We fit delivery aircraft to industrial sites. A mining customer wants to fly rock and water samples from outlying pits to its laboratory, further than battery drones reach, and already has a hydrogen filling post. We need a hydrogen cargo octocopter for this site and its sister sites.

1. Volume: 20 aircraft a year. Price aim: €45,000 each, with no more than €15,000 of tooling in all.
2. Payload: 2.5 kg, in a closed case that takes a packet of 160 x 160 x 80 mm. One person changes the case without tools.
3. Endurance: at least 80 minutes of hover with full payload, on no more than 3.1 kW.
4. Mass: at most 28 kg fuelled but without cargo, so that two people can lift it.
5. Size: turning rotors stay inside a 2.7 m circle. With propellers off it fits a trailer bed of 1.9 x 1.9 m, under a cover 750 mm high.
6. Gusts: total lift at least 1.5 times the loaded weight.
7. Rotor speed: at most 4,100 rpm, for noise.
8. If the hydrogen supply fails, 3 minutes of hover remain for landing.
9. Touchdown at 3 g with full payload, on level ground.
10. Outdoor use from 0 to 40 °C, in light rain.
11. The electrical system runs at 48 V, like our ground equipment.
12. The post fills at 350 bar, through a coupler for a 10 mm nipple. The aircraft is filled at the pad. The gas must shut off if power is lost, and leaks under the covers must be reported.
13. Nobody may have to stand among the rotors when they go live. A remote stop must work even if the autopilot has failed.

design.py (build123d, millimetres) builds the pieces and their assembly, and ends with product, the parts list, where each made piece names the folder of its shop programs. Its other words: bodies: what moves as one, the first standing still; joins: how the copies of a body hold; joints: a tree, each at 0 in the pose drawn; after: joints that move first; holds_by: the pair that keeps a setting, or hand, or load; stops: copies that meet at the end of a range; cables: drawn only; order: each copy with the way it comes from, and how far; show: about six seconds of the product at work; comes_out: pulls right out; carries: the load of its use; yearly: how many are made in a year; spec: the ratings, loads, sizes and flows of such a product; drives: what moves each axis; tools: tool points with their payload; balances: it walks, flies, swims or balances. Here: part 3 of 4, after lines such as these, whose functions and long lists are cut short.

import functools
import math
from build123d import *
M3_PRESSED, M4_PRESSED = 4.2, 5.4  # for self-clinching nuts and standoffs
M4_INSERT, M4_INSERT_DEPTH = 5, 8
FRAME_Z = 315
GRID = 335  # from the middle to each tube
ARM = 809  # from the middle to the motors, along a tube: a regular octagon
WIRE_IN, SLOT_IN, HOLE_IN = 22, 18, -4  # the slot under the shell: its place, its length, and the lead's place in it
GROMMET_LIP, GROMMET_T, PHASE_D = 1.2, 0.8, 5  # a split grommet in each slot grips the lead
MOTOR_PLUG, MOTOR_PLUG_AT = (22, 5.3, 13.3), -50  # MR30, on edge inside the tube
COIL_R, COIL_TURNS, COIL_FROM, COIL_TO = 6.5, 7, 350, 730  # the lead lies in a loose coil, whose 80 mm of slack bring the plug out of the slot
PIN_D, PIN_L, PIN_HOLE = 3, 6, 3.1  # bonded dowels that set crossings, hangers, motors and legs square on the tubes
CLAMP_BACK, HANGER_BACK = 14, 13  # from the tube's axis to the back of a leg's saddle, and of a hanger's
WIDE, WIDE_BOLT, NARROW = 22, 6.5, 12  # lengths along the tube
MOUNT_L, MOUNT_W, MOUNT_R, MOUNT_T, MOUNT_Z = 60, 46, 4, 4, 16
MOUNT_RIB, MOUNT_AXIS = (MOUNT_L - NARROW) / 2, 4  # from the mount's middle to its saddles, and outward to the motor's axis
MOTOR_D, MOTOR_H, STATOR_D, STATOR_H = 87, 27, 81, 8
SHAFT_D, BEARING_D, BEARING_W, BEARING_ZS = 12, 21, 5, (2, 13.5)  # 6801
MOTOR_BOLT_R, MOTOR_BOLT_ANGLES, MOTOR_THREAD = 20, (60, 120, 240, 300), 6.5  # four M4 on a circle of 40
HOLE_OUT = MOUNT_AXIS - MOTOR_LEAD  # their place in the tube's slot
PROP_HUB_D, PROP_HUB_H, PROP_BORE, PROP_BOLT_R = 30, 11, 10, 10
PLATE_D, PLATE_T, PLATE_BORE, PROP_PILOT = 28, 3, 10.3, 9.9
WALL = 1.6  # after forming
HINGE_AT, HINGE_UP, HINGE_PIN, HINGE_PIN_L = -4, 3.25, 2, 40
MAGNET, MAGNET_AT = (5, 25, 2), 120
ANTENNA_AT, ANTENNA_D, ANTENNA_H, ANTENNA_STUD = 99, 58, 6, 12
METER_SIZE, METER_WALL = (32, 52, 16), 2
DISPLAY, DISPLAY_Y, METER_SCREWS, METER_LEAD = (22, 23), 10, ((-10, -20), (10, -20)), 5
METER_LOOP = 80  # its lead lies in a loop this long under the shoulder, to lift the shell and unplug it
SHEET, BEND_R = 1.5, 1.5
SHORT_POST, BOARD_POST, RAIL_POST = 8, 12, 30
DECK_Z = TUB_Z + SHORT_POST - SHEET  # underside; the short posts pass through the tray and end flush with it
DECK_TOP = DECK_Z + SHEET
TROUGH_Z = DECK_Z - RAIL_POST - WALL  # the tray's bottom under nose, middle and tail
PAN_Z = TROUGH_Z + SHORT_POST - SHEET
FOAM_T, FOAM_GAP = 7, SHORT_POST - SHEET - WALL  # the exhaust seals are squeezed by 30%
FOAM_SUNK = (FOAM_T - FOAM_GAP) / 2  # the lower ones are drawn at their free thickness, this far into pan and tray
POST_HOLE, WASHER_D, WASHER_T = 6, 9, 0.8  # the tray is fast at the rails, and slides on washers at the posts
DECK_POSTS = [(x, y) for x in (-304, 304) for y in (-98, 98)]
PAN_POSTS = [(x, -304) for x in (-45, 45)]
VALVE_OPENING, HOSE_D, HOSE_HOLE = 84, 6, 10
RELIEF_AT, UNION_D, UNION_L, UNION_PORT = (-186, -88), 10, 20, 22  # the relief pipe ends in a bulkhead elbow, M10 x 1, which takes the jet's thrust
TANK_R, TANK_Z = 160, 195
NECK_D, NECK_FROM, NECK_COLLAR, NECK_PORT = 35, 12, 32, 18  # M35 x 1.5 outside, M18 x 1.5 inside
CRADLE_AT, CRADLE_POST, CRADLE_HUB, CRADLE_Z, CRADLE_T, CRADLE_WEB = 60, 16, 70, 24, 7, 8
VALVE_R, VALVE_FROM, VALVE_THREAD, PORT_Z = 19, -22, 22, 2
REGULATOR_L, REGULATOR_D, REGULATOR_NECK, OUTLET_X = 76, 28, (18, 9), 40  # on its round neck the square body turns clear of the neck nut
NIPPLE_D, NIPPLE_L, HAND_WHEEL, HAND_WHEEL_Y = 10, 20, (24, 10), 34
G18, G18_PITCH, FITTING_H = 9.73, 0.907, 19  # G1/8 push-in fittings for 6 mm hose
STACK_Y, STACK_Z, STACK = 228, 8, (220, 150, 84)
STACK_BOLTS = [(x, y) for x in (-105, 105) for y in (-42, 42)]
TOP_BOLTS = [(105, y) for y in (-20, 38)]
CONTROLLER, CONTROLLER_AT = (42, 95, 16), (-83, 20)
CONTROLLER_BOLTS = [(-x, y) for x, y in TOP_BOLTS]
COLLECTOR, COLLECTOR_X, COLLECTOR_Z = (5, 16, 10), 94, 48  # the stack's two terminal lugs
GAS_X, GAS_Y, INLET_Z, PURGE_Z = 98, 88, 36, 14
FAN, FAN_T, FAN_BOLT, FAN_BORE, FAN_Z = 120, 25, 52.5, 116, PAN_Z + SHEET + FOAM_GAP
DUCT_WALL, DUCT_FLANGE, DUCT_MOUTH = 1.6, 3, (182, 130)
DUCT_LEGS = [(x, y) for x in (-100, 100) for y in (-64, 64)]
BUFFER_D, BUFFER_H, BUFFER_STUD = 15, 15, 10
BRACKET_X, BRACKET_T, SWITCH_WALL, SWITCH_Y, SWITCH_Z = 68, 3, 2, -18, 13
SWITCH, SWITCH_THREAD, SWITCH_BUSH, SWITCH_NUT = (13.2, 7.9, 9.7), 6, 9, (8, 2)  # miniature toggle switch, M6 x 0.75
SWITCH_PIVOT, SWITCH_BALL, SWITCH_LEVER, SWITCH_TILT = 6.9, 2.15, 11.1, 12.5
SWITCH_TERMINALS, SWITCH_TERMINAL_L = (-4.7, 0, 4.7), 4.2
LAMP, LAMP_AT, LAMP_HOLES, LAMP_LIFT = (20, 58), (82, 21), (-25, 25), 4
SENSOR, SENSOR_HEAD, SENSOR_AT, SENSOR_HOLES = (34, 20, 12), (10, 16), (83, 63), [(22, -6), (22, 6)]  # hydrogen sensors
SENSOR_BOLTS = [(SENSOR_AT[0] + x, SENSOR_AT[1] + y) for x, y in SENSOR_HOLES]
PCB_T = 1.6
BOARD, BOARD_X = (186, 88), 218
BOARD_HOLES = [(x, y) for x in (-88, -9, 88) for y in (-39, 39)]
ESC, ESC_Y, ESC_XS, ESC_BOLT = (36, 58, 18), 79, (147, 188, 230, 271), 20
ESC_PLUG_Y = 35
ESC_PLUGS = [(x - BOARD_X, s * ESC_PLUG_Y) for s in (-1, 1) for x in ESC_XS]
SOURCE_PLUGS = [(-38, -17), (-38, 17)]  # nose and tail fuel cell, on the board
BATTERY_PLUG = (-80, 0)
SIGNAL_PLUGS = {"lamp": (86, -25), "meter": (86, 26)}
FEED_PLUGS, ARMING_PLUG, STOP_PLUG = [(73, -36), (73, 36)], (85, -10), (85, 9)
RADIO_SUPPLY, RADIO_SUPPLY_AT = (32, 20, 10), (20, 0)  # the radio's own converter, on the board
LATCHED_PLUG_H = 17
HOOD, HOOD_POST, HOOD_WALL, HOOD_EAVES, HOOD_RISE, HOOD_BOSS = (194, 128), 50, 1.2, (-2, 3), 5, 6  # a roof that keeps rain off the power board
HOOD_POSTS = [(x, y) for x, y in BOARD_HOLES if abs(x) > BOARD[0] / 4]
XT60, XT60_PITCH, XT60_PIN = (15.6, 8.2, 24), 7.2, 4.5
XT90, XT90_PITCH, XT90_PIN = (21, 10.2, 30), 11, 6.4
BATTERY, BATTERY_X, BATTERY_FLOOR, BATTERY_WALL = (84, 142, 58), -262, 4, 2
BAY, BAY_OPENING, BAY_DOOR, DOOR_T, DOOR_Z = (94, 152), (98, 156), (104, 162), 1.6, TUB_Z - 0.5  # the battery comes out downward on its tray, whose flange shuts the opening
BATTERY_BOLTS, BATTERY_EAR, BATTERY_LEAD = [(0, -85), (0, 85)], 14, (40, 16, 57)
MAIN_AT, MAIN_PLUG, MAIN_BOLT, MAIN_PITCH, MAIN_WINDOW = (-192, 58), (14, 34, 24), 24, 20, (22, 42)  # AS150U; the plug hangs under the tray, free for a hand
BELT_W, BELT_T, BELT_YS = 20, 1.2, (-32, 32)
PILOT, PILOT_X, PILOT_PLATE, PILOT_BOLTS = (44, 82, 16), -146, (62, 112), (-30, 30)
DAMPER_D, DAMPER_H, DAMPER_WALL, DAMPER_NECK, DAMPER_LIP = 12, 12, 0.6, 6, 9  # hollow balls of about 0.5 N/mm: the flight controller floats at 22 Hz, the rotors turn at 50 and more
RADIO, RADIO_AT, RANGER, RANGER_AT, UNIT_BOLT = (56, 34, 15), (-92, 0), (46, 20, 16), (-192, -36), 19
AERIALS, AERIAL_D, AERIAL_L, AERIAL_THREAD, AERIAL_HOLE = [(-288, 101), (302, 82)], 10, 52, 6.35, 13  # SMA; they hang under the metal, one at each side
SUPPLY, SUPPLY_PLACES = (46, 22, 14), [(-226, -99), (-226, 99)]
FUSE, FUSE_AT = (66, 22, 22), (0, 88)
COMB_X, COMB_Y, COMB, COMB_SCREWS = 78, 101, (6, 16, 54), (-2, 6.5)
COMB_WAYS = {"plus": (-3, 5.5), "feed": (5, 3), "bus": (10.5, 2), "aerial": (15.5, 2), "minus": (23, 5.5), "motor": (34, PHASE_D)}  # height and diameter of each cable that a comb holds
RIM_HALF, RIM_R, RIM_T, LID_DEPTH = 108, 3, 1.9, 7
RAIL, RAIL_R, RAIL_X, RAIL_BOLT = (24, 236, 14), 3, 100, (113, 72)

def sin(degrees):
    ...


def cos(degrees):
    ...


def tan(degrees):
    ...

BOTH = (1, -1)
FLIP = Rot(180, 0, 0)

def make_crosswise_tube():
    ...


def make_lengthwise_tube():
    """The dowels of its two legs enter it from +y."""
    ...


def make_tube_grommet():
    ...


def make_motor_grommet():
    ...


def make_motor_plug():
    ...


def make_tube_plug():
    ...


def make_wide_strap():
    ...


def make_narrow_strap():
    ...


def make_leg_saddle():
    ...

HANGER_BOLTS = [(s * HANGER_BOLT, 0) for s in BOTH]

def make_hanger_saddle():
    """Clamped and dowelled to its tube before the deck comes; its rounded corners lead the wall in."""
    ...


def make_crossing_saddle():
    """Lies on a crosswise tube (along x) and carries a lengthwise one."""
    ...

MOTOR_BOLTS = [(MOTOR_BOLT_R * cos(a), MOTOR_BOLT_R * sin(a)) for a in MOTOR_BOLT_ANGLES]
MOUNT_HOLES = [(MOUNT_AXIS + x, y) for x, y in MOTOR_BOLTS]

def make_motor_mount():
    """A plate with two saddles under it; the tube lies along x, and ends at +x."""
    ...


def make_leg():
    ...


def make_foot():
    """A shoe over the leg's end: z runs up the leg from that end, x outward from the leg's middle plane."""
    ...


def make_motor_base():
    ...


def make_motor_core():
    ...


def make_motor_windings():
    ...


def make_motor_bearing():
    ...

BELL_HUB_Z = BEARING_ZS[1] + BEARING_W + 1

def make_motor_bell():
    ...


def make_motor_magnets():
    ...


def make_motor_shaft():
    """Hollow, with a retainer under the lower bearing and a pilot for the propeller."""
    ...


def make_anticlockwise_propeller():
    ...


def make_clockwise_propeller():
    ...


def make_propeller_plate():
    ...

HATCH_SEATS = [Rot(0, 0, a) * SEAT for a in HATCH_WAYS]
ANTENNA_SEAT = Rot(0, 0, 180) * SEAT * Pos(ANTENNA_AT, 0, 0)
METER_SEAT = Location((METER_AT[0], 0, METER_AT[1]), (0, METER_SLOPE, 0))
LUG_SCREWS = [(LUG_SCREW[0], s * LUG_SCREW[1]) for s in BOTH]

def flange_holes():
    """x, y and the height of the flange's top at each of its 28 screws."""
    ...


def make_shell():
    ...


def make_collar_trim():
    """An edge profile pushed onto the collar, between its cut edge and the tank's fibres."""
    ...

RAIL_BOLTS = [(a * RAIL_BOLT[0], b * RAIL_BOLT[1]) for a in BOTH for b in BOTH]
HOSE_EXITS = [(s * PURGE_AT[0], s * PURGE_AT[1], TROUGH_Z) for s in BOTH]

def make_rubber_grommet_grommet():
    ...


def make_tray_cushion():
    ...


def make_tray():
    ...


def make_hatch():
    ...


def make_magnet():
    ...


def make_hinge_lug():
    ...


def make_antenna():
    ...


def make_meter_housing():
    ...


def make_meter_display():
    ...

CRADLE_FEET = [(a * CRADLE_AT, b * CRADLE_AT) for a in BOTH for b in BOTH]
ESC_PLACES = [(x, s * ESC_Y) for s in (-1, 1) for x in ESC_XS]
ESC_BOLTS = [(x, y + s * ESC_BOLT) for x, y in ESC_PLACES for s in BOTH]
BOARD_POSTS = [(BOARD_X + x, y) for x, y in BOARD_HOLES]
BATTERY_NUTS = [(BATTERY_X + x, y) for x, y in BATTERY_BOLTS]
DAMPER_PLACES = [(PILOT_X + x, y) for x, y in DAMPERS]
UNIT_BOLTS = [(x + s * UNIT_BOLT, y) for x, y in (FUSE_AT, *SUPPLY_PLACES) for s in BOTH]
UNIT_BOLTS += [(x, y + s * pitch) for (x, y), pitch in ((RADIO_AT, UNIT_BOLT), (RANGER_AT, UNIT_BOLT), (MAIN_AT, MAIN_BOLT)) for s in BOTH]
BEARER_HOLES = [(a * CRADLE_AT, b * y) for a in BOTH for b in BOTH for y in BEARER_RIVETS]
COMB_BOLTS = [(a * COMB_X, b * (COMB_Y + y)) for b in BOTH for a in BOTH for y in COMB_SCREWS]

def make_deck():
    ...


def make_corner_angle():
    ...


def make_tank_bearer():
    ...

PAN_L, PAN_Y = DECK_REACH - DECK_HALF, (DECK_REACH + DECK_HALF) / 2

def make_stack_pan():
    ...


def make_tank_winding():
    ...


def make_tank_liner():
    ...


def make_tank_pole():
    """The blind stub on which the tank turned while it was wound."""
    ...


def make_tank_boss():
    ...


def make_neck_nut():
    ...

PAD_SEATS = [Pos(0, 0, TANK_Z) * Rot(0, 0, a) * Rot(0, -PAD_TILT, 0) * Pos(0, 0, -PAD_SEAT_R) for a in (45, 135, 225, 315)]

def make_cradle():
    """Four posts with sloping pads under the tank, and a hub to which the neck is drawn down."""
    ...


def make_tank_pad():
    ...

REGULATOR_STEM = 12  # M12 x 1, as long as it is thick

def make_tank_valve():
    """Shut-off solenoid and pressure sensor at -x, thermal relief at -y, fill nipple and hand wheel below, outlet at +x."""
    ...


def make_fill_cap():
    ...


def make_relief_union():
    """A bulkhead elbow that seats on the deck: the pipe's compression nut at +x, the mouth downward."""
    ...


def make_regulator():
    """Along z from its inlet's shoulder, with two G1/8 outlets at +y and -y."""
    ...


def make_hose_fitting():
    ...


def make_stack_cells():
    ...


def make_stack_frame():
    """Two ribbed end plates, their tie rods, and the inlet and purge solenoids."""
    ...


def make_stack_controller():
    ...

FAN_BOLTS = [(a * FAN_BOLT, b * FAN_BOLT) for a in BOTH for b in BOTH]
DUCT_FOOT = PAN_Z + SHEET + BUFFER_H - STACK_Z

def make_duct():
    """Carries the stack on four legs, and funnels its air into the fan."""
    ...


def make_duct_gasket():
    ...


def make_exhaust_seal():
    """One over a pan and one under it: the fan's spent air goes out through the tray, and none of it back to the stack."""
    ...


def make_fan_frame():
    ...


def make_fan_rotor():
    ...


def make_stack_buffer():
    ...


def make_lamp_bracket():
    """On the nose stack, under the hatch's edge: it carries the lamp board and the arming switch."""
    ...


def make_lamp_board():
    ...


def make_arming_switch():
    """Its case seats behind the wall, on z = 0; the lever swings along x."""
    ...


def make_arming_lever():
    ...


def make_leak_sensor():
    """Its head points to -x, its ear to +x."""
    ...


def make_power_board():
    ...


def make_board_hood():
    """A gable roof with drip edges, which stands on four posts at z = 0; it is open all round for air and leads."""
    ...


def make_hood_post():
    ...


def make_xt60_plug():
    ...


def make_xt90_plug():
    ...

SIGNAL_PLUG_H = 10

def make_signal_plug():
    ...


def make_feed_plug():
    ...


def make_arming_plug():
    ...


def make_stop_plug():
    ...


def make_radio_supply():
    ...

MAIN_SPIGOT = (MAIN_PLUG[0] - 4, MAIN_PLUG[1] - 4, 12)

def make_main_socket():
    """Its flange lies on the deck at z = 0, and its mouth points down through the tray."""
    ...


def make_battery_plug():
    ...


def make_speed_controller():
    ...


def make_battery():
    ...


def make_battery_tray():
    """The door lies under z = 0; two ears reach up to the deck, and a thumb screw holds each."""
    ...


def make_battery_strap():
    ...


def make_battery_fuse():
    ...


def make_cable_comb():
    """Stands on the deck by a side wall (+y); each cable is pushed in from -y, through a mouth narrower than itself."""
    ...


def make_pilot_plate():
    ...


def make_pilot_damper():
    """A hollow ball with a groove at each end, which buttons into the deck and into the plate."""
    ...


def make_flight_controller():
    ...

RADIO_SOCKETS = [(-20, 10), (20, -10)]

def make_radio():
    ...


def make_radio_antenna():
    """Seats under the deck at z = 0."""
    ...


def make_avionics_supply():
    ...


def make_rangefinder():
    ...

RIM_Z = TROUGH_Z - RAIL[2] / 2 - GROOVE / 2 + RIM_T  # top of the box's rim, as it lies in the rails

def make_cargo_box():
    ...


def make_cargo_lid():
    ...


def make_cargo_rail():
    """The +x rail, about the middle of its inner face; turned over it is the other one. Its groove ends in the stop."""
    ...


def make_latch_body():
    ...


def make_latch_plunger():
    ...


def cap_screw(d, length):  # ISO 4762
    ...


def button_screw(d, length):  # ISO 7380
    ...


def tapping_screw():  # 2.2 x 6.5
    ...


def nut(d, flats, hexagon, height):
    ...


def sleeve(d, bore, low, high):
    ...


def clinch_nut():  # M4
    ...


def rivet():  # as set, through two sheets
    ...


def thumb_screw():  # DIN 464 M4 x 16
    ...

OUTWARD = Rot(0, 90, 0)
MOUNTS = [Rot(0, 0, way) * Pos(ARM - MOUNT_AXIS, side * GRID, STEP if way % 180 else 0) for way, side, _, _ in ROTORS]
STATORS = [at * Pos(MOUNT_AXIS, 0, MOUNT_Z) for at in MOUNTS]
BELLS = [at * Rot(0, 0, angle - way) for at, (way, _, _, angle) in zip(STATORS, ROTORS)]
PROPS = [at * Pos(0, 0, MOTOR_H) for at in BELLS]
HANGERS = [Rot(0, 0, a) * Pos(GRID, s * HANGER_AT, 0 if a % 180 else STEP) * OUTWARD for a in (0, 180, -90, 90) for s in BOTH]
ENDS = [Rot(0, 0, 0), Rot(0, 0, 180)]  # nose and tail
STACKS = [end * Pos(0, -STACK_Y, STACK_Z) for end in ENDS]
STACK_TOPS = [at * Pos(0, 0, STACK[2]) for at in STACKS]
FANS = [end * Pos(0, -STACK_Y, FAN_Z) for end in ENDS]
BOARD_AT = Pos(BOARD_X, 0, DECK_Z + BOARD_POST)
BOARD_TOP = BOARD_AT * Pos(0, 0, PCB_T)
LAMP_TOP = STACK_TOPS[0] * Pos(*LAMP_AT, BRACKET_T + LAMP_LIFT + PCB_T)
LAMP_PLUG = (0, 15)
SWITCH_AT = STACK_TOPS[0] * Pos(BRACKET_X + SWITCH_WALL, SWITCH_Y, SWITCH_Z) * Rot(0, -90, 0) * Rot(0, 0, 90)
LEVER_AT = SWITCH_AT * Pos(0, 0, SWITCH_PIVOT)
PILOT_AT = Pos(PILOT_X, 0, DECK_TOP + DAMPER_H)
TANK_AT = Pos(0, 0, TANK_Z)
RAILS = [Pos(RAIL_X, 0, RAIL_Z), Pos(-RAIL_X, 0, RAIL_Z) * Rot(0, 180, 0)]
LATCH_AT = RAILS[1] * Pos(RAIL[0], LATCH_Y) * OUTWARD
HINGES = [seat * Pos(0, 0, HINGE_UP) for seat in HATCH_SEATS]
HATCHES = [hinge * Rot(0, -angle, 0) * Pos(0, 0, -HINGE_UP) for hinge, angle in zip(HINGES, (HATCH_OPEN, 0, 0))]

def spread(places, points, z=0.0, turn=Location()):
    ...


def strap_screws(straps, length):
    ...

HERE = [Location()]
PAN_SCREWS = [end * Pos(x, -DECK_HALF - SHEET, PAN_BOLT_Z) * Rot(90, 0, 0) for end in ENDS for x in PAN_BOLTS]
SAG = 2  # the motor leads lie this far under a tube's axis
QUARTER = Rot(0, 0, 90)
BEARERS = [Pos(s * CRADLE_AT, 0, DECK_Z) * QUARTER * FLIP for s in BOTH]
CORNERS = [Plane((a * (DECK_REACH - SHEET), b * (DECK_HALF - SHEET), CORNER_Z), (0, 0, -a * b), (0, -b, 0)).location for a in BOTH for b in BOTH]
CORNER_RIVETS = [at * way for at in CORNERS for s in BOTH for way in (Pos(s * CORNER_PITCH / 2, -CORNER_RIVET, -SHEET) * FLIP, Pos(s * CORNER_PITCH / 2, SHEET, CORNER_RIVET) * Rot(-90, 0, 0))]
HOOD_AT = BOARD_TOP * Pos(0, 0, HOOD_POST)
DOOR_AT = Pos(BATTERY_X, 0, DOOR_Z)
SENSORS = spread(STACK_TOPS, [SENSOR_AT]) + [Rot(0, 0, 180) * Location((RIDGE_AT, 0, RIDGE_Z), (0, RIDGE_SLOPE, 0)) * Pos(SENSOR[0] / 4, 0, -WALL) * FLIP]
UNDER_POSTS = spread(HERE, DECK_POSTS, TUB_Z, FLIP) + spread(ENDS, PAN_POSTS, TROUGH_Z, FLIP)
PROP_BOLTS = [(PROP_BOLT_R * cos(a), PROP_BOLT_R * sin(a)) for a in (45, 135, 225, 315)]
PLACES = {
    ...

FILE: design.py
    "Motor bearing": [at * Pos(0, 0, z) for at in STATORS for z in BEARING_ZS],
    "Motor bell": BELLS,
    "Motor magnets": BELLS,
    "Motor shaft": BELLS,
    "Motor screw, thread lock": spread(MOUNTS, MOUNT_HOLES, MOUNT_Z - MOUNT_T, FLIP),
    "Clockwise propeller": PROPS[0::2],
    "Anticlockwise propeller": PROPS[1::2],
    "Propeller plate": [at * Pos(0, 0, PROP_HUB_H) for at in PROPS],
    "Propeller screw, thread lock": spread(PROPS, PROP_BOLTS, PROP_HUB_H + PLATE_T),
    "Deck": [Pos(0, 0, DECK_Z)],
    "Corner angle": CORNERS,
    "Tank bearer": BEARERS,
    "Deck rivet": CORNER_RIVETS + spread(HERE, BEARER_HOLES, DECK_TOP),
    "Stack pan": [end * Pos(0, -PAN_Y, PAN_Z) for end in ENDS],
    "Hanger saddle": HANGERS,
    "Hanger screw, thread lock": strap_screws(HANGERS, NARROW),
    "Wall screw, thread lock": spread(HANGERS, HANGER_BOLTS, -HANGER_BACK - SHEET, FLIP),
    "Pan screw, thread lock": PAN_SCREWS,
    "Tray standoff": spread(HERE, DECK_POSTS, DECK_TOP, FLIP) + spread(ENDS, PAN_POSTS, PAN_Z + SHEET, FLIP),
    "Board standoff": spread(HERE, BOARD_POSTS, DECK_Z),
    "Clinch nut": spread(HERE, BATTERY_NUTS, DECK_TOP) + [at * Pos(0, 0, -2 * SHEET) * FLIP for at in PAN_SCREWS],
    "Rail spacer": spread(HERE, RAIL_BOLTS, DECK_Z - RAIL_POST),
    "Spacer screw, thread lock": spread(HERE, RAIL_BOLTS, DECK_TOP),
    "Tank winding": [TANK_AT],
    "Tank liner": [TANK_AT],
    "Tank boss": [TANK_AT],
    "Tank pole": [TANK_AT],
    "Cradle": HERE,
    "Tank pad": [at for at in PAD_SEATS],
    "Neck nut, thread lock": [Pos(0, 0, CRADLE_Z - 8)],
    "Tank valve": HERE,
    "Regulator": [Pos(VALVE_R, 0, PORT_Z) * OUTWARD],
    "Hose fitting": [Pos(OUTLET_X, s * REGULATOR_D / 2, PORT_Z) * Rot(-s * 90, 0, 0) for s in (-1, 1)],
    "Fill cap": [Pos(0, 0, VALVE_FROM - NIPPLE_L)],
    "Relief union": [Pos(*RELIEF_AT, DECK_TOP)],
    "Union nut, thread lock": [Pos(*RELIEF_AT, DECK_Z) * FLIP],
    "Cradle insert": spread(HERE, CRADLE_FEET, DECK_TOP, FLIP),
    "Cradle screw, thread lock": spread(HERE, CRADLE_FEET, DECK_Z - SHEET, FLIP),
    "Fuel cell stack": STACKS,
    "Fuel cell frame": STACKS,
    "Fuel cell controller": spread(STACK_TOPS, [CONTROLLER_AT]),
    "Fuel cell screw, thread lock": spread(STACK_TOPS, CONTROLLER_BOLTS, BRACKET_T),
    "Duct": STACKS,
    "Duct gasket": STACKS,
    "Duct insert": spread(FANS, FAN_BOLTS, FAN_T, FLIP) + spread(STACKS, DUCT_LEGS, DUCT_FOOT, FLIP),
    "Duct screw, thread lock": spread(STACKS, STACK_BOLTS, -DUCT_FLANGE, FLIP),
    "Exhaust seal": [at for end in ENDS for at in (end * Pos(0, -STACK_Y, PAN_Z + SHEET), end * Pos(0, -STACK_Y, PAN_Z + FOAM_SUNK) * FLIP)],
    "Fan frame": FANS,
    "Fan impeller": FANS,
    "Fan screw, thread lock": spread(FANS, FAN_BOLTS, 0, FLIP),
    "Stack buffer": spread(STACKS, DUCT_LEGS, DUCT_FOOT - BUFFER_H),
    "Buffer screw, thread lock": spread(STACKS, DUCT_LEGS, PAN_Z - STACK_Z, FLIP),
    "Lamp bracket": STACK_TOPS[:1],
    "Leak sensor": SENSORS,
    "Bracket screw, thread lock": spread(STACK_TOPS[:1], TOP_BOLTS, BRACKET_T) + spread(STACK_TOPS, SENSOR_BOLTS, BRACKET_T),
    "Lamp board": [LAMP_TOP * Pos(0, 0, -PCB_T)],
    "Lamp screw": spread([LAMP_TOP], [(0, y) for y in LAMP_HOLES]),
    "Arming switch": [SWITCH_AT],
    "Arming lever": [LEVER_AT * Rot(0, -SWITCH_TILT, 0)],
    "Arming switch nut": [SWITCH_AT * Pos(0, 0, SWITCH_WALL)],
    "Power board": [BOARD_AT],
    "Board screw, thread lock": spread([BOARD_TOP], [at for at in BOARD_HOLES if at not in HOOD_POSTS]),
    "Hood post, thread lock": spread([BOARD_TOP], HOOD_POSTS),
    "Board hood": [HOOD_AT],
    "Hood screw, thread lock": spread([HOOD_AT], HOOD_POSTS, HOOD_BOSS),
    "XT60 plug": spread([BOARD_TOP], ESC_PLUGS + SOURCE_PLUGS),
    "XT90 plug": spread([BOARD_TOP], [BATTERY_PLUG], turn=Rot(0, 0, 90)),
    "Signal plug": spread([BOARD_TOP], SIGNAL_PLUGS.values()) + spread([LAMP_TOP], [LAMP_PLUG], turn=Rot(0, 0, 90)),
    "Feed plug": spread([BOARD_TOP], FEED_PLUGS, turn=QUARTER),
    "Arming plug": spread([BOARD_TOP], [ARMING_PLUG]),
    "Stop plug": spread([BOARD_TOP], [STOP_PLUG]),
    "Radio supply": spread([BOARD_TOP], [RADIO_SUPPLY_AT]),
    "Speed controller": [Pos(x, y, DECK_TOP) * Rot(0, 0, 180 * (y < 0)) for x, y in ESC_PLACES],
    "Unit screw, thread lock": spread(HERE, ESC_BOLTS + UNIT_BOLTS, DECK_Z, FLIP),
    "Battery tray": [DOOR_AT],
    "Battery": [DOOR_AT * Pos(0, 0, BATTERY_FLOOR)],
    "Battery strap": spread([DOOR_AT], [(0, y) for y in BELT_YS]),
    "Battery thumb screw, nylon patch": spread([DOOR_AT], BATTERY_BOLTS, -DOOR_T, FLIP),
    "Battery fuse": [Pos(*FUSE_AT, DECK_TOP)],
    "Main socket": [Pos(*MAIN_AT, DECK_TOP)],
    "Battery plug": [Pos(*MAIN_AT, DECK_TOP - MAIN_SPIGOT[2])],
    "Avionics supply": spread(HERE, SUPPLY_PLACES, DECK_TOP),
    "Cable comb": spread(ENDS, [(s * COMB_X, COMB_Y) for s in BOTH], DECK_TOP),
    "Comb screw": spread(HERE, COMB_BOLTS, DECK_Z, FLIP),
    "Controller damper": spread(HERE, DAMPER_PLACES, DECK_TOP),
    "Controller plate": [PILOT_AT],
    "Flight controller": [PILOT_AT * Pos(0, 0, SHEET)],
    "Controller screw, thread lock": spread([PILOT_AT], [(0, y) for y in PILOT_BOLTS], 0, FLIP),
    "Radio": [Pos(*RADIO_AT, DECK_TOP) * QUARTER],
    "Radio antenna": spread(HERE, AERIALS, DECK_Z),
    "Radio antenna nut, thread lock": spread(HERE, AERIALS, DECK_TOP),
    "Rangefinder": [Pos(*RANGER_AT, DECK_TOP) * QUARTER],
    "Shell": HERE,
    "Collar trim": HERE,
    "Hinge lug": HATCH_SEATS,
    "Hinge pin": [at * Rot(90, 0, 0) * Pos(0, 0, -HINGE_PIN_L / 2) for at in HINGES],
    "Hatch": HATCHES,
    "Hatch magnet": spread(HATCHES, [(MAGNET_AT, 0)], 0.1),
    "Shell magnet": spread(HATCH_SEATS, [(MAGNET_AT, 0)], -WALL, FLIP),
    "Satellite antenna": [ANTENNA_SEAT],
    "Antenna nut, locked with silicone": [ANTENNA_SEAT * Pos(0, 0, -WALL) * FLIP],
    "Meter housing": [METER_SEAT],
    "Meter display": [METER_SEAT * Pos(0, DISPLAY_Y, METER_SIZE[2] - METER_WALL)],
    "Fitting screw": spread(HATCH_SEATS, LUG_SCREWS, -WALL, FLIP) + spread([METER_SEAT], METER_SCREWS, -WALL, FLIP),
    "Tray": HERE,
    "Hose grommet": [Pos(at) * FLIP for at in HOSE_EXITS],
    "Tray cushion": [at * Pos(0, 0, -WALL - FOAM_GAP) for at in UNDER_POSTS],
    "Tray washer": UNDER_POSTS,
    "Tray screw, nylon patch": [at * Pos(0, 0, WASHER_T) for at in UNDER_POSTS],
    "Flange screw": [Pos(p) for p in flange_holes()],
    "Flange nut": [Pos(x, y, z - 2 * WALL) * FLIP for x, y, z in flange_holes()],
    "Cargo rail": RAILS,
    "Rail screw, nylon patch": spread(HERE, RAIL_BOLTS, TROUGH_Z - RAIL[2], FLIP),
    "Latch body": [LATCH_AT],
    "Latch plunger": [LATCH_AT],
    "Cargo box": [Pos(0, 0, RIM_Z)],
    "Cargo lid": [Pos(0, 0, RIM_Z + RIM_T)],
}
AIRFRAME = Pos(0, 0, FRAME_Z)


def placed(name, piece):
    return [AIRFRAME * at * piece for at in PLACES[name]]


if __name__ == "__main__":
    narrow_strap, lock_nut_m3, insert, magnet = make_narrow_strap(), nut(3, 5.5, 2.4, 4), sleeve(M4_INSERT, 4, -M4_INSERT_DEPTH, 0), make_magnet()
    assembly = Compound(children=[
        *placed("Crosswise tube", make_crosswise_tube()),  # Crosswise tube
        *placed("Lengthwise tube", make_lengthwise_tube()),  # Lengthwise tube
        *placed("Tube grommet", make_tube_grommet()),  # Tube grommet
        *placed("Motor grommet", make_motor_grommet()),  # Motor grommet
        *placed("Motor plug", make_motor_plug()),  # Motor plug
        *placed("Tube plug", make_tube_plug()),  # Tube plug
        *placed("Crossing saddle", make_crossing_saddle()),  # Crossing saddle
        *placed("Dowel", sleeve(PIN_D, 0, 0, PIN_L)),  # Dowel
        *placed("Wide strap", make_wide_strap()),  # Wide strap
        *placed("Narrow strap", narrow_strap),  # Narrow strap
        *placed("Crossing screw, thread lock", cap_screw(3, 12)),  # Crossing screw, thread lock
        *placed("Leg saddle", make_leg_saddle()),  # Leg saddle
        *placed("Leg", make_leg()),  # Leg
        *placed("Foot", make_foot()),  # Foot
        *placed("Leg screw", cap_screw(3, 30)),  # Leg screw
        *placed("Leg nut", lock_nut_m3),  # Leg nut
        *placed("Foot screw", cap_screw(3, 30)),  # Foot screw
        *placed("Foot nut", lock_nut_m3),  # Foot nut
        *placed("Motor mount", make_motor_mount()),  # Motor mount
        *placed("Mount strap", narrow_strap),  # Mount strap
        *placed("Mount screw, thread lock", cap_screw(3, 12)),  # Mount screw, thread lock
        *placed("Motor base", make_motor_base()),  # Motor base
        *placed("Motor stator core", make_motor_core()),  # Motor stator core
        *placed("Motor windings", make_motor_windings()),  # Motor windings
        *placed("Motor bearing", make_motor_bearing()),  # Motor bearing
        *placed("Motor bell", make_motor_bell()),  # Motor bell
        *placed("Motor magnets", make_motor_magnets()),  # Motor magnets
        *placed("Motor shaft", make_motor_shaft()),  # Motor shaft
        *placed("Motor screw, thread lock", cap_screw(4, 10)),  # Motor screw, thread lock
        *placed("Clockwise propeller", make_clockwise_propeller()),  # Clockwise propeller
        *placed("Anticlockwise propeller", make_anticlockwise_propeller()),  # Anticlockwise propeller
        *placed("Propeller plate", make_propeller_plate()),  # Propeller plate
        *placed("Propeller screw, thread lock", cap_screw(3, 20)),  # Propeller screw, thread lock
        *placed("Deck", make_deck()),  # Deck
        *placed("Corner angle", make_corner_angle()),  # Corner angle
        *placed("Tank bearer", make_tank_bearer()),  # Tank bearer
        *placed("Deck rivet", rivet()),  # Deck rivet
        *placed("Stack pan", make_stack_pan()),  # Stack pan
        *placed("Hanger saddle", make_hanger_saddle()),  # Hanger saddle
        *placed("Hanger screw, thread lock", cap_screw(3, 12)),  # Hanger screw, thread lock
        *placed("Wall screw, thread lock", button_screw(3, 8)),  # Wall screw, thread lock
        *placed("Pan screw, thread lock", button_screw(4, 6)),  # Pan screw, thread lock
        *placed("Tray standoff", sleeve(M3_PRESSED, 3, 0, SHORT_POST)),  # Tray standoff
        *placed("Board standoff", sleeve(M3_PRESSED, 3, 0, BOARD_POST)),  # Board standoff
        *placed("Clinch nut", clinch_nut()),  # Clinch nut
        *placed("Rail spacer", sleeve(8, 4, 0, RAIL_POST)),  # Rail spacer
        *placed("Spacer screw, thread lock", button_screw(4, 10)),  # Spacer screw, thread lock
        *placed("Tank winding", make_tank_winding()),  # Tank winding
        *placed("Tank liner", make_tank_liner()),  # Tank liner
        *placed("Tank boss", make_tank_boss()),  # Tank boss
        *placed("Tank pole", make_tank_pole()),  # Tank pole
        *placed("Cradle", make_cradle()),  # Cradle
        *placed("Tank pad", make_tank_pad()),  # Tank pad
        *placed("Neck nut, thread lock", make_neck_nut()),  # Neck nut, thread lock
        *placed("Tank valve", make_tank_valve()),  # Tank valve

        *placed("Regulator", make_regulator()),  # Regulator
        *placed("Hose fitting", make_hose_fitting()),  # Hose fitting
        *placed("Fill cap", make_fill_cap()),  # Fill cap
        *placed("Relief union", make_relief_union()),  # Relief union
        *placed("Union nut, thread lock", nut(UNION_D, 16, 5, 5)),  # Union nut, thread lock
        *placed("Cradle insert", insert),  # Cradle insert
        *placed("Cradle screw, thread lock", button_screw(4, 10)),  # Cradle screw, thread lock
        *placed("Fuel cell stack", make_stack_cells()),  # Fuel cell stack
        *placed("Fuel cell frame", make_stack_frame()),  # Fuel cell frame
        *placed("Fuel cell controller", make_stack_controller()),  # Fuel cell controller
        *placed("Fuel cell screw, thread lock", button_screw(3, 8)),  # Fuel cell screw, thread lock
        *placed("Duct", make_duct()),  # Duct
        *placed("Duct gasket", make_duct_gasket()),  # Duct gasket
        *placed("Duct insert", insert),  # Duct insert
        *placed("Duct screw, thread lock", button_screw(4, 10)),  # Duct screw, thread lock
        *placed("Exhaust seal", make_exhaust_seal()),  # Exhaust seal
        *placed("Fan frame", make_fan_frame()),  # Fan frame
        *placed("Fan impeller", make_fan_rotor()),  # Fan impeller
        *placed("Fan screw, thread lock", button_screw(4, 30)),  # Fan screw, thread lock
        *placed("Stack buffer", make_stack_buffer()),  # Stack buffer
        *placed("Buffer screw, thread lock", button_screw(4, 6)),  # Buffer screw, thread lock
        *placed("Lamp bracket", make_lamp_bracket()),  # Lamp bracket
        *placed("Leak sensor", make_leak_sensor()),  # Leak sensor
        *placed("Bracket screw, thread lock", button_screw(3, 8)),  # Bracket screw, thread lock
        *placed("Lamp board", make_lamp_board()),  # Lamp board
        *placed("Lamp screw", tapping_screw()),  # Lamp screw
        *placed("Arming switch", make_arming_switch()),  # Arming switch
        *placed("Arming lever", make_arming_lever()),  # Arming lever
        *placed("Arming switch nut", nut(SWITCH_THREAD, *SWITCH_NUT, SWITCH_NUT[1])),  # Arming switch nut
        *placed("Power board", make_power_board()),  # Power board
        *placed("Board screw, thread lock", button_screw(3, 6)),  # Board screw, thread lock
        *placed("Hood post, thread lock", make_hood_post()),  # Hood post, thread lock
        *placed("Board hood", make_board_hood()),  # Board hood
        *placed("Hood screw, thread lock", cap_screw(3, 12)),  # Hood screw, thread lock
        *placed("XT60 plug", make_xt60_plug()),  # XT60 plug
        *placed("XT90 plug", make_xt90_plug()),  # XT90 plug
        *placed("Signal plug", make_signal_plug()),  # Signal plug
        *placed("Feed plug", make_feed_plug()),  # Feed plug
        *placed("Arming plug", make_arming_plug()),  # Arming plug
        *placed("Stop plug", make_stop_plug()),  # Stop plug
        *placed("Radio supply", make_radio_supply()),  # Radio supply
        *placed("Speed controller", make_speed_controller()),  # Speed controller
        *placed("Unit screw, thread lock", button_screw(3, 6)),  # Unit screw, thread lock
        *placed("Battery tray", make_battery_tray()),  # Battery tray
        *placed("Battery", make_battery()),  # Battery
        *placed("Battery strap", make_battery_strap()),  # Battery strap
        *placed("Battery thumb screw, nylon patch", thumb_screw()),  # Battery thumb screw, nylon patch
        *placed("Battery fuse", make_battery_fuse()),  # Battery fuse
        *placed("Main socket", make_main_socket()),  # Main socket
        *placed("Battery plug", make_battery_plug()),  # Battery plug
        *placed("Avionics supply", make_avionics_supply()),  # Avionics supply
        *placed("Cable comb", make_cable_comb()),  # Cable comb
        *placed("Comb screw", tapping_screw()),  # Comb screw
        *placed("Controller damper", make_pilot_damper()),  # Controller damper
        *placed("Controller plate", make_pilot_plate()),  # Controller plate
        *placed("Flight controller", make_flight_controller()),  # Flight controller
        *placed("Controller screw, thread lock", button_screw(3, 6)),  # Controller screw, thread lock
        *placed("Radio", make_radio()),  # Radio
        *placed("Radio antenna", make_radio_antenna()),  # Radio antenna
        *placed("Radio antenna nut, thread lock", nut(AERIAL_THREAD, 8, 2, 2)),  # Radio antenna nut, thread lock
        *placed("Rangefinder", make_rangefinder()),  # Rangefinder
        *placed("Shell", make_shell()),  # Shell
        *placed("Collar trim", make_collar_trim()),  # Collar trim
        *placed("Hinge lug", make_hinge_lug()),  # Hinge lug
        *placed("Hinge pin", sleeve(HINGE_PIN, 0, 0, HINGE_PIN_L)),  # Hinge pin
        *placed("Hatch", make_hatch()),  # Hatch
        *placed("Hatch magnet", magnet),  # Hatch magnet
        *placed("Shell magnet", magnet),  # Shell magnet
        *placed("Satellite antenna", make_antenna()),  # Satellite antenna
        *placed("Antenna nut, locked with silicone", nut(ANTENNA_STUD, 18, 6, 6)),  # Antenna nut, locked with silicone
        *placed("Meter housing", make_meter_housing()),  # Meter housing
        *placed("Meter display", make_meter_display()),  # Meter display
        *placed("Fitting screw", tapping_screw()),  # Fitting screw
        *placed("Tray", make_tray()),  # Tray
        *placed("Hose grommet", make_rubber_grommet_grommet()),  # Hose grommet
        *placed("Tray cushion", make_tray_cushion()),  # Tray cushion
        *placed("Tray washer", sleeve(WASHER_D, 3.2, 0, WASHER_T)),  # Tray washer
        *placed("Tray screw, nylon patch", button_screw(3, 6)),  # Tray screw, nylon patch
        *placed("Flange screw", button_screw(3, 8)),  # Flange screw
        *placed("Flange nut", lock_nut_m3),  # Flange nut
        *placed("Cargo rail", make_cargo_rail()),  # Cargo rail
        *placed("Rail screw, nylon patch", button_screw(4, 30)),  # Rail screw, nylon patch
        *placed("Latch body", make_latch_body()),  # Latch body
        *placed("Latch plunger", make_latch_plunger()),  # Latch plunger
        *placed("Cargo box", make_cargo_box()),  # Cargo box
        *placed("Cargo lid", make_cargo_lid()),  # Cargo lid
    ])


# ---------------------------------------------------------------- The product
def copies(name, first=1, last=None):
    return [f"{name}-{k}" for k in range(first, (last or len(PLACES[name])) + 1)]


def place_of(copy):
    name, _, number = copy.rpartition("-")
    return PLACES[name][int(number) - 1]


def point(at, *local):
    return [round(v, 3) for v in (AIRFRAME * at * Pos(*local, *[0] * (3 - len(local)))).position]


def way_of(at, local=(0, 0, 1)):
    return [round(v, 5) + 0 for v in (at * Pos(local)).position - at.position]


def put(names, way=(0, 0, 1), travel=60):
    return [{"put": names, "from": list(way), "travel": travel}]


def put_along(names, travel=40, local=(0, 0, 1)):
    """Steps for copies that come in along their own axes: one step for each direction."""
    ways = {}
    for name in names:
        ways.setdefault(tuple(way_of(place_of(name), local)), []).append(name)
    return [step for way, same in ways.items() for step in put(same, way, travel)]


def group(name, steps, way=(0, 0, 1), travel=120):
    return [{"group": name, "steps": steps}, *put(["@" + name], way, travel)]


def share(name, k, count):
    """The copies of a piece that belong to the k-th of several like units."""
    return copies(name, count * (k - 1) + 1, count * k)


def lead(d, finish, *corners, bend=4):
    """A cable from corner to corner, bent at each with a radius of so many diameters, or what there is room for."""
    corners = [c.position if isinstance(c, Location) else Vector(c) for c in corners]
    runs = [b - a for a, b in zip(corners, corners[1:])]
    halves = [0, *(tan(a.get_angle(b) / 2) for a, b in zip(runs, runs[1:])), 0]
    room = [run.length / (a + b or 1) for run, a, b in zip(runs, halves, halves[1:])]
    stations = [(corners[0], runs[0])]
    for k in range(1, len(runs)):
        back = min(bend * d, room[k - 1], room[k]) * halves[k]
        stations += [(corners[k] - runs[k - 1].normalized() * back, runs[k - 1]), (corners[k] + runs[k].normalized() * back, runs[k])]
    stations.append((corners[-1], runs[-1]))
    stations = [s for s, after in zip(stations, stations[1:]) if (after[0] - s[0]).length > 0.2] + stations[-1:]
    return {"d": d, "finish": finish, "through": [["frame", point(Pos(p)), [round(v, 3) + 0 for v in run.normalized()]] for p, run in stations]}


def twin(*corners, starts=((), ())):
    """A red and a black wire side by side; each may first come a way of its own."""
    corners = [c.position if isinstance(c, Location) else Vector(c) for c in corners]
    return [lead(1.5, colour, *start, *(c + Vector(0.8, -0.8, 0) * side for c in corners)) for side, colour, start in zip(BOTH, (RED, BLACK), starts)]


def over(d, finish, start, end, z, *between):
    """A cable that rises from one socket to the height z and drops into another."""
    return lead(d, finish, start, (*start[:2], z), *between, (*end[:2], between[-1][2] if between else z), end)


ESC_TOP, PLUG_BASE, PILOT_TOP = DECK_TOP + ESC[2], BOARD_TOP.position.Z, DECK_TOP + DAMPER_H + SHEET + PILOT[2]
PHASE_Y, DC_Y, CAN_Y, CAN_X = COMB_Y, ESC_Y - 20, ESC_Y - 7, 13  # sockets on a speed controller
DROP = WIRE_IN + HOLE_IN  # motor leads drop into a tube this far from its middle
PLUS_Z, FEED_Z, BUS_Z, AERIAL_Z, MINUS_Z, MOTOR_Z = (z for z, _ in COMB_WAYS.values())
RED, BLACK, GREY, BLUE = "red rubber", "black rubber", "grey rubber", "#3a7bd5 plastic"


def coil(mount):
    """Stations of a lead's slack, which winds loosely along the inside of its tube."""
    def spot(t):
        r = SAG + (COIL_R - SAG) * sin(90 * min(t, COIL_TURNS - t, 1)) ** 2
        return (mount * Pos(COIL_FROM + (COIL_TO - COIL_FROM) * t / COIL_TURNS - ARM + MOUNT_AXIS, r * sin(360 * t), -r * cos(360 * t))).position

    return [["frame", point(Pos(spot(k / 4))), [round(v, 3) + 0 for v in (spot(k / 4 + 0.01) - spot(k / 4 - 0.01)).normalized()]] for k in range(1, 4 * COIL_TURNS)]


def motor_leads(s):
    """Three phases in one sleeve to each of the four motors of the front (-1) or rear (1) half."""
    ways = [(8 if s < 0 else 5, MOTOR_Z, [(-130, s * PHASE_Y, MOTOR_Z), (-230, s * DROP, 68)], (-GRID, s * DROP)),
            (7 if s < 0 else 6, 62, [(124, s * PHASE_Y, 62), (124, s * GRID, 62)], (-DROP, s * GRID)),
            (2 if s < 0 else 3, 48, [(130, s * 120, 48), (130, s * GRID, 48)], (DROP, s * GRID)),
            (1 if s < 0 else 4, 68, [], (GRID, s * DROP))]
    for x, (rotor, z, between, entry) in zip(ESC_XS, ways):
        mount, plug = MOUNTS[rotor - 1], PLACES["Motor plug"][rotor - 1]
        feed = lead(PHASE_D, BLACK, (x, s * PHASE_Y, ESC_TOP), (x, s * PHASE_Y, z), *between, (*entry, between[-1][2] if between else z), (*entry, mount.position.Z - SAG),
                    mount * Pos(COIL_FROM - ARM + MOUNT_AXIS, 0, -SAG), bend=3.1)
        yield {**feed, "through": feed["through"] + coil(mount) + [["frame", point(plug, -MOTOR_PLUG[0] / 2), way_of(plug, (1, 0, 0))]]}
        yield lead(PHASE_D, BLACK, plug * Pos(MOTOR_PLUG[0] / 2, 0), mount * Pos(HOLE_OUT, 0, -SAG), mount * Pos(HOLE_OUT, 0, MOUNT_Z), bend=3.1)


def on_board(xy, height, dy=0.0):
    return (BOARD_X + xy[0], xy[1] + dy, PLUG_BASE + height)


def on_pilot(dx, y):
    return (PILOT_X + dx, y, PILOT_TOP)


def stack_socket(k, dx, out=0.0):
    """A point on the face that a fuel cell's controller turns to the tank."""
    return STACK_TOPS[k] * Pos(CONTROLLER_AT[0] + dx, CONTROLLER_AT[1] + CONTROLLER[1] / 2 + out, CONTROLLER[2] / 2)


def on_main(dx, dy):
    return (MAIN_AT[0] + dx, MAIN_AT[1] + dy, DECK_TOP + 8)


def on_radio(dx, dy, up=0):
    return (RADIO_AT[0] + dx, RADIO_AT[1] + dy, DECK_TOP + RADIO[2] + up)


def cables():
    out = [*motor_leads(-1), *motor_leads(1)]
    for k, s in enumerate((-1, 1)):
        for x in ESC_XS:  # supply of each speed controller
            out += [over(3, colour, (x + dx, s * ESC_PLUG_Y, PLUG_BASE + XT60[2]), (x + dx, s * DC_Y, ESC_TOP), 34) for dx, colour in ((XT60_PITCH / 2, RED), (-XT60_PITCH / 2, BLACK))]
        out += [over(2, GREY, (a + CAN_X, s * CAN_Y, ESC_TOP), (b - CAN_X, s * CAN_Y, ESC_TOP), 14) for a, b in zip(ESC_XS, ESC_XS[1:])]
        out.append(over(2, GREY, (ESC_XS[0] - CAN_X, s * CAN_Y, ESC_TOP), on_pilot(16, s * 36), BUS_Z, (96, s * COMB_Y, BUS_Z), (-96, s * COMB_Y, BUS_Z), (PILOT_X + 16, s * 62, 26)))
        feed, (x, y), top = on_board(FEED_PLUGS[k], LATCHED_PLUG_H), SUPPLY_PLACES[k], DECK_TOP + SUPPLY[2]  # each avionics supply has a feed and an output of its own
        out.append(over(3, RED, feed, (x + 16, y, top), 26, (feed[0], s * 88, 26), (240, s * 88, 9), (124, s * 88, 9), (98, s * COMB_Y, FEED_Z), (-150, s * COMB_Y, FEED_Z), (x + 40, y + s * 4, 12)))
        out.append(over(3, GREY, (x - 10, y, top), on_pilot(-16, s * 36), 36))
        for dx, colour in ((XT60_PITCH / 2, RED), (-XT60_PITCH / 2, BLACK)):  # the fuel cell's output leaves under the hood's eaves
            x, y, z = on_board((SOURCE_PLUGS[k][0] + dx, SOURCE_PLUGS[k][1]), XT60[2])
            across = [(x, -128 - dx, 76), (-30, -128 - dx, 76), stack_socket(0, dx - 6, 26 - dx)] if s < 0 else [(x, 128 + dx, 76), stack_socket(1, -dx - 6, 22 - dx)]
            out.append(lead(4.5, colour, (x, y, z), (x, y, 41), (x, s * 80, 41), (x, s * 92, 76), *across, stack_socket(k, -s * dx - 6, 6), bend=3.1))
    plus, minus = (on_board(BATTERY_PLUG, XT90[2], pole * XT90_PITCH / 2) for pole in BOTH)
    to_fuse = [(FUSE[0] / 2, FUSE_AT[1], PLUS_Z), (42, FUSE_AT[1], PLUS_Z), (68, COMB_Y, PLUS_Z)]
    near, far = on_main(0, -MAIN_PITCH / 2), on_main(0, MAIN_PITCH / 2)
    out += [  # main socket to the board, the plus lead through the fuse
        lead(5.5, RED, far, (*far[:2], 14), (-160, 84, 14), (-130, 92, PLUS_Z), (-100, COMB_Y, PLUS_Z), *((-x, y, z) for x, y, z in reversed(to_fuse)), bend=3.1),
        lead(5.5, RED, *to_fuse, (102, COMB_Y, PLUS_Z), (102, 56, PLUS_Z), (102, 44, 45), (102, plus[1], 45), (*plus[:2], 45), plus, bend=3.1),
        lead(5.5, BLACK, near, (*near[:2], MINUS_Z), (-130, COMB_Y, MINUS_Z), (112, COMB_Y, MINUS_Z), (112, 70, MINUS_Z), (112, 44, MINUS_Z), (92, 24, 34), (92, minus[1], 45), (*minus[:2], 45), minus, bend=3.1),
    ]
    for d, colour, side in ((5.5, RED, 1), (3, GREY, 0), (5.5, BLACK, -1)):  # the battery's own leads, under the tray
        pack = (BATTERY_X - side * MAIN_PITCH / 2, BATTERY_LEAD[2], DOOR_Z + BATTERY_FLOOR)
        out.append(over(d, colour, pack, (MAIN_AT[0], MAIN_AT[1] + side * MAIN_PITCH / 2, DECK_TOP - MAIN_SPIGOT[2] - MAIN_PLUG[2]), -74 - 6 * side))
    lamp = (LAMP_TOP * Pos(*LAMP_PLUG, SIGNAL_PLUG_H)).position
    feed, meter = (on_board(at, SIGNAL_PLUG_H) for at in SIGNAL_PLUGS.values())
    for pole, (x, colour) in enumerate(zip(reversed(SWITCH_TERMINALS), (RED, BLACK, GREY)), -1):  # arming switch
        end, plug = SWITCH_AT * Pos(x, 0, -SWITCH[2] - SWITCH_TERMINAL_L), on_board(ARMING_PLUG, LATCHED_PLUG_H, 3 * pole)
        out.append(lead(1.5, colour, plug, (*plug[:2], 46), (250, -28 + 2 * pole, 47), (110, -28 + 2 * pole, 47), (122 + 2 * pole, -110, 96), (112 + 2 * pole, -160, 110), (98 + 2 * pole, -190, 106),
                        end * Pos(0, 0, -10 - 2 * pole), end))
    aerials = [(*at, DECK_Z + 8) for at in AERIALS]
    left, right = (on_radio(-y, x, 4) for x, y in RADIO_SOCKETS)
    out += [
        over(4, GREY, on_board(STOP_PLUG, LATCHED_PLUG_H), on_radio(8, -20), 36, (250, 0, 36), (170, 0, 36), (150, -24, 36), (108, -24, 36), (104, -COMB_Y, MINUS_Z), (-100, -COMB_Y, MINUS_Z), (-100, -50, MINUS_Z)),
        *twin(feed, (*feed[:2], 47), (280, -48, 47), (110, -48, 47), (116, -100, 96), (94, -150, 118), (lamp.X, lamp.Y, 118), lamp),
        *twin(meter, (*meter[:2], 30), (318, meter[1], 44), (318, 12, 62), (346, 0, 62), (346, METER_LOOP, 62), METER_SEAT * Pos(0, METER_LOOP, -16),
              METER_SEAT * Pos(0, 0, -16), METER_SEAT * Pos(0, 0, 8)),
        lead(2.5, GREY, stack_socket(0, -18), stack_socket(0, -18, 36), (PILOT_X + 6, -36, 64), on_pilot(6, -36)),
        lead(2.5, GREY, stack_socket(1, 16), stack_socket(1, 16, 22), (-110, 138, 96), (PILOT_X + 6, 36, 64), on_pilot(6, 36)),
        *twin((-VALVE_R - 26, 4, 0), (-62, 4, 0), (-66, 4, 42), (MAIN_AT[0] - 5, 4, 50), on_main(-5, 0)[:2] + (50,), on_main(-5, 0)),
        over(3, GREY, on_main(4, 0), on_pilot(-16, 24), 30),
        lead(3, GREY, (-VALVE_R - 26, -4, 0), (-62, -4, 0), (-66, -4, 36), (PILOT_X + 16, -24, 42), on_pilot(16, -24)),
        lead(3, GREY, ANTENNA_SEAT * Pos(0, 0, -11), ANTENNA_SEAT * Pos(0, 0, -30), (-270, -55, 84), (-225, -55, 90), (-225, 40, 90), (PILOT_X - 18.5, 40, 80), (PILOT_X - 18.5, 0, 80),
             on_pilot(-18.5, 0)),  # this one and the next with slack, to lift the shell and unplug them
        lead(2.5, GREY, SENSORS[2] * Pos(0, 0, SENSOR[2]), SENSORS[2] * Pos(0, 0, 30), (-205, 50, 110), (-190, 50, 100), (-190, -50, 100), (PILOT_X - 16, -50, 80), (PILOT_X - 16, -24, 70), on_pilot(-16, -24)),
        over(2.5, GREY, on_radio(-10, 20), on_pilot(16, 24), 26),
        over(2, BLACK, left, aerials[0], 56, (-210, 20, 56), (-265, 78, 44)),
        over(2, BLACK, right, aerials[1], AERIAL_Z, (-92, 60, AERIAL_Z), (-92, COMB_Y, AERIAL_Z), (96, COMB_Y, AERIAL_Z), (124, aerials[1][1], AERIAL_Z)),
        over(2.5, GREY, (RANGER_AT[0], RANGER_AT[1] - 10, DECK_TOP + RANGER[2]), on_pilot(-5, -36), 26),
        lead(HOSE_D, "stainless steel", (0, -VALVE_R - 12, PORT_Z), (0, RELIEF_AT[1], PORT_Z), (RELIEF_AT[0] + UNION_PORT, RELIEF_AT[1], PORT_Z)),
    ]
    for top in STACK_TOPS:  # the sensor of each fuel cell
        y = SENSOR_AT[1] - SENSOR[1] / 2
        out.append(lead(2.5, GREY, *(top * Pos(p) for p in ((72, y, 9), (72, y - 9, 9), (CONTROLLER_AT[0] + CONTROLLER[0] / 2, y - 9, 9)))))
    for s, stack in zip((-1, 1), STACKS):  # hydrogen in, purge out, and the module's own leads
        inlet = stack * Pos(GAS_X - 24, GAS_Y, INLET_Z)
        y, z = inlet.position.Y, inlet.position.Z
        out.append(lead(HOSE_D, BLUE, (OUTLET_X, s * (REGULATOR_D / 2 + FITTING_H), PORT_Z), (OUTLET_X, s * 60, PORT_Z), (OUTLET_X, s * 100, z), (OUTLET_X, y, z), inlet, bend=5))
        out.append(lead(HOSE_D, BLUE, stack * Pos(-GAS_X, GAS_Y, PURGE_Z), stack * Pos(-GAS_X, GAS_Y, TROUGH_Z - STACK_Z - 3)))
        low, high = FAN_Z - STACK_Z + 6, STACK[2] + CONTROLLER[2] / 2
        out += twin(*(stack * Pos(x, 0, z) for x, z in ((-FAN / 2, low), (-88, low), (-115, -12), (-115, high), (CONTROLLER_AT[0] - CONTROLLER[0] / 2, high))))
        side, back = 6 - STACK[1] / 2 - COLLECTOR[1], CONTROLLER_AT[1] - CONTROLLER[1] / 2
        plus = [(COLLECTOR_X - COLLECTOR[0] / 2, side, COLLECTOR_Z), (-70, side, COLLECTOR_Z)]
        minus = [(-COLLECTOR_X, side, COLLECTOR_Z + COLLECTOR[2] / 2)]
        for colour, run in ((RED, plus), (BLACK, minus)):  # from the stack's collectors to its converter
            x = run[-1][0]
            out.append(lead(4.5, colour, *(stack * Pos(p) for p in (*run, (x, side, high), (x, back, high)))))
    return out


def made(folder, material, finish, **more):
    return {"folder": folder, "material": material, "finish": finish, **more}


def bought(name, material, finish, grams, threads=(), **more):
    return {"bought": name, "material": material, "finish": finish, "grams": grams, **({"threads": list(threads)} if threads else {}), **more}


def thread(d, pitch, start, end, male=False):
    return {"male": male, "d": d, "pitch": pitch, "from": list(start), "to": list(end)}


def tapped(d, points, z0, z1):
    return [thread(d, {3: 0.5, 4: 0.7}[d], (x, y, z0), (x, y, z1)) for x, y in points]


def standard(name):
    return {"bought": name, "finish": "stainless steel"}


ALU, SHEET_ALU, BRIGHT, DARK, NYLON, CARBON = "aluminium 6061-T6", "aluminium 5052-H32", "plain aluminium", "black anodised", "#161616 plastic", "#232426 plastic"
MOTOR = "brushless outrunner motor 8108, 110 KV, 48 V 1 kW, 36 slots 42 poles, sensorless"
TANK = "spherical carbon-wound hydrogen tank 320 mm, 14 l, 350 bar, port M18 x 1.5"
FUEL_CELL = "air-cooled hydrogen fuel cell module 48 V 1.75 kW with controller, converter, reverse diode, inlet and purge solenoids"
FAN_UNIT = "high-pressure axial fan 120 x 120 x 25, 12 V 30 W"
LATCH = "index plunger M8x1, pin 4, travel 4, no rest position"
TOGGLE = "miniature changeover toggle switch 3 A, with M6 x 0.75 bush and its nut"
AERIAL = "stub antenna 2.4 GHz, 10 x 52, with an SMA bulkhead stud"
DOWNWARD = (0, 0, -1)

PIECES = {
    "Crosswise tube": bought("roll-wrapped carbon tube 22 x 19 x 1670, slotted to order, dowel holes above", "carbon fibre epoxy", CARBON, 250),
    "Lengthwise tube": bought("roll-wrapped carbon tube 22 x 19 x 1670, slotted to order, dowel holes below and for the legs", "carbon fibre epoxy", CARBON, 250),
    "Tube grommet": bought("split grommet for an 18 x 8 slot and a 5 mm cable", "rubber EPDM", "black rubber", 0.5),
    "Motor grommet": bought("split grommet for a 30 x 8 slot and a 5 mm cable", "rubber EPDM", "black rubber", 0.8),
    "Motor plug": bought("MR30 three-pole plug and socket, 15 A, 30 A peak", "brass and nylon", "#e8b80c plastic", 3),
    "Tube plug": made("tube_plug", ALU, DARK),
    "Crossing saddle": made("crossing_saddle", ALU, BRIGHT),
    "Dowel": standard("ISO2338 3x6"),
    "Wide strap": made("wide_strap", ALU, BRIGHT),
    "Narrow strap": made("narrow_strap", ALU, BRIGHT),
    "Crossing screw, thread lock": standard("ISO4762 M3x12"),
    "Leg saddle": made("leg_saddle", ALU, DARK),
    "Leg": made("leg", "carbon fibre epoxy", CARBON),
    "Foot": made("foot", "PA12", NYLON),
    "Leg screw": standard("ISO4762 M3x30"),
    "Leg nut": standard("ISO10511 M3"),
    "Foot screw": standard("ISO4762 M3x30"),
    "Foot nut": standard("ISO10511 M3"),
    "Motor mount": made("motor_mount", ALU, DARK),
    "Mount strap": made("narrow_strap", ALU, DARK),
    "Mount screw, thread lock": standard("ISO4762 M3x12"),
    "Motor base": bought(MOTOR, "aluminium 7075", DARK, 42, tapped(4, MOTOR_BOLTS, 0, MOTOR_THREAD)),
    "Motor stator core": bought(MOTOR, "silicon steel", "blackened steel", 68),
    "Motor windings": bought(MOTOR, "copper", "copper", 58),
    "Motor bearing": bought(MOTOR, "bearing steel", "steel", 6),
    "Motor bell": bought(MOTOR, "aluminium and steel", DARK, 44, tapped(3, PROP_BOLTS, MOTOR_H, BELL_HUB_Z)),
    "Motor magnets": bought(MOTOR, "neodymium", "nickel", 20),
    "Motor shaft": bought(MOTOR, "stainless steel", "stainless steel", 20),
    "Motor screw, thread lock": standard("ISO4762 M4x10"),
    "Clockwise propeller": bought("carbon propeller 25 x 8.2 inch, clockwise", "carbon fibre on a foam core", "#45494c plastic", 62),
    "Anticlockwise propeller": bought("carbon propeller 25 x 8.2 inch, anticlockwise", "carbon fibre on a foam core", "#45494c plastic", 62),
    "Propeller plate": made("propeller_plate", ALU, DARK),
    "Propeller screw, thread lock": standard("ISO4762 M3x20"),
    "Deck": made("deck", SHEET_ALU, BRIGHT),
    "Corner angle": made("corner_angle", SHEET_ALU, BRIGHT),
    "Tank bearer": made("tank_bearer", SHEET_ALU, BRIGHT),
    "Deck rivet": {"bought": "RIVET 3x3", "finish": BRIGHT},
    "Stack pan": made("stack_pan", SHEET_ALU, BRIGHT),
    "Hanger saddle": made("hanger_saddle", ALU, BRIGHT),
    "Hanger screw, thread lock": standard("ISO4762 M3x12"),
    "Wall screw, thread lock": standard("ISO7380 M3x8"),
    "Pan screw, thread lock": standard("ISO7380 M4x6"),
    "Tray standoff": {"bought": "STANDOFF M3x8"},
    "Board standoff": {"bought": "STANDOFF M3x12"},
    "Clinch nut": {"bought": "CLINCH M4"},
    "Rail spacer": bought("aluminium round spacer M4 x 30, threaded, outside 8", "aluminium", BRIGHT, 3.24, tapped(4, [(0, 0)], 0, RAIL_POST)),
    "Spacer screw, thread lock": standard("ISO7380 M4x10"),
    "Tank winding": bought(TANK, "carbon fibre epoxy", "#17191a paint", 3600),
    "Tank liner": bought(TANK, "PA6", "#e6dfc8 plastic", 600),
    "Tank boss": bought(TANK, "aluminium 6061", BRIGHT, 187, [thread(NECK_D, 1.5, (0, 0, NECK_COLLAR - TANK_Z), (0, 0, NECK_FROM - TANK_Z), True),
                                                              thread(NECK_PORT, 1.5, (0, 0, NECK_FROM - TANK_Z), (0, 0, NECK_FROM + VALVE_THREAD + 3 - TANK_Z))]),
    "Tank pole": bought(TANK, "aluminium 6061", BRIGHT, 1),
    "Cradle": made("cradle", "PA12", NYLON),
    "Tank pad": made("tank_pad", "rubber EPDM", "black rubber"),
    "Neck nut, thread lock": bought("slotted lock nut KM7, M35 x 1.5, aluminium", "aluminium", BRIGHT, 24, [thread(NECK_D, 1.5, (0, 0, 0), (0, 0, 8))]),
    "Tank valve": bought("hydrogen tank valve 350 bar, M18 x 1.5, with 12 V solenoid closed at rest, hand valve, pressure sensor, fill nipple and thermal relief", "aluminium", BRIGHT, 240,
                         [thread(NECK_PORT, 1.5, (0, 0, NECK_FROM), (0, 0, NECK_FROM + VALVE_THREAD), True), thread(REGULATOR_STEM, 1, (VALVE_R, 0, PORT_Z), (VALVE_R - REGULATOR_STEM - 1, 0, PORT_Z))]),
    "Regulator": bought("two-stage hydrogen regulator 350 bar to 0.6 bar, two G1/8 outlets", "stainless steel", "stainless steel", 270,
                        [thread(REGULATOR_STEM, 1, (0, 0, 0), (0, 0, -REGULATOR_STEM), True),
                         *(thread(G18, G18_PITCH, (0, s * REGULATOR_D / 2, OUTLET_X - VALVE_R), (0, s * (REGULATOR_D / 2 - 8), OUTLET_X - VALVE_R)) for s in BOTH)]),
    "Hose fitting": bought("push-in fitting G1/8 for 6 mm hose, straight", "brass", "nickel", 14, [thread(G18, G18_PITCH, (0, 0, 0), (0, 0, -6), True)]),
    "Fill cap": bought("dust cap for a 10 mm fill nipple", "rubber EPDM", "black rubber", 1.4),
    "Relief union": bought("bulkhead compression elbow for 6 mm pipe, M10 x 1, 400 bar", "stainless steel 316", "stainless steel", 52, [thread(UNION_D, 1, (0, 0, 0), (0, 0, -UNION_L), True)]),
    "Union nut, thread lock": standard("ISO4035 M10x1"),
    "Cradle insert": {"bought": "INSERT M4x8"},
    "Cradle screw, thread lock": standard("ISO7380 M4x10"),
    "Fuel cell stack": bought(FUEL_CELL, "coated titanium plates and membranes", "#1c6fd4 paint", 2070),
    "Fuel cell frame": bought(FUEL_CELL, "aluminium", BRIGHT, 590, tapped(4, STACK_BOLTS, 0, 10) + tapped(3, TOP_BOLTS + CONTROLLER_BOLTS + SENSOR_BOLTS, STACK[2], STACK[2] - 8)),
    "Fuel cell controller": bought(FUEL_CELL, "aluminium", DARK, 160),
    "Fuel cell screw, thread lock": standard("ISO7380 M3x8"),
    "Duct": made("duct", "PA12", NYLON),
    "Duct gasket": made("duct_gasket", "foam", "dark grey foam"),
    "Duct insert": {"bought": "INSERT M4x8"},
    "Duct screw, thread lock": standard("ISO7380 M4x10"),
    "Exhaust seal": made("exhaust_seal", "foam", "dark grey foam"),
    "Fan frame": bought(FAN_UNIT, "PBT, glass-filled", "black plastic", 95),
    "Fan impeller": bought(FAN_UNIT, "PBT, glass-filled", "dark grey plastic", 85),
    "Fan screw, thread lock": standard("ISO7380 M4x30"),
    "Stack buffer": bought("silicone vibration mount, 15 across and 15 high, M4 stud and M4 hole 5.5 deep", "steel and bonded elastomer", "black", 7.6,
                           [thread(4, 0.7, (0, 0, BUFFER_H), (0, 0, BUFFER_H + BUFFER_STUD), True), *tapped(4, [(0, 0)], 0, 5.5)]),
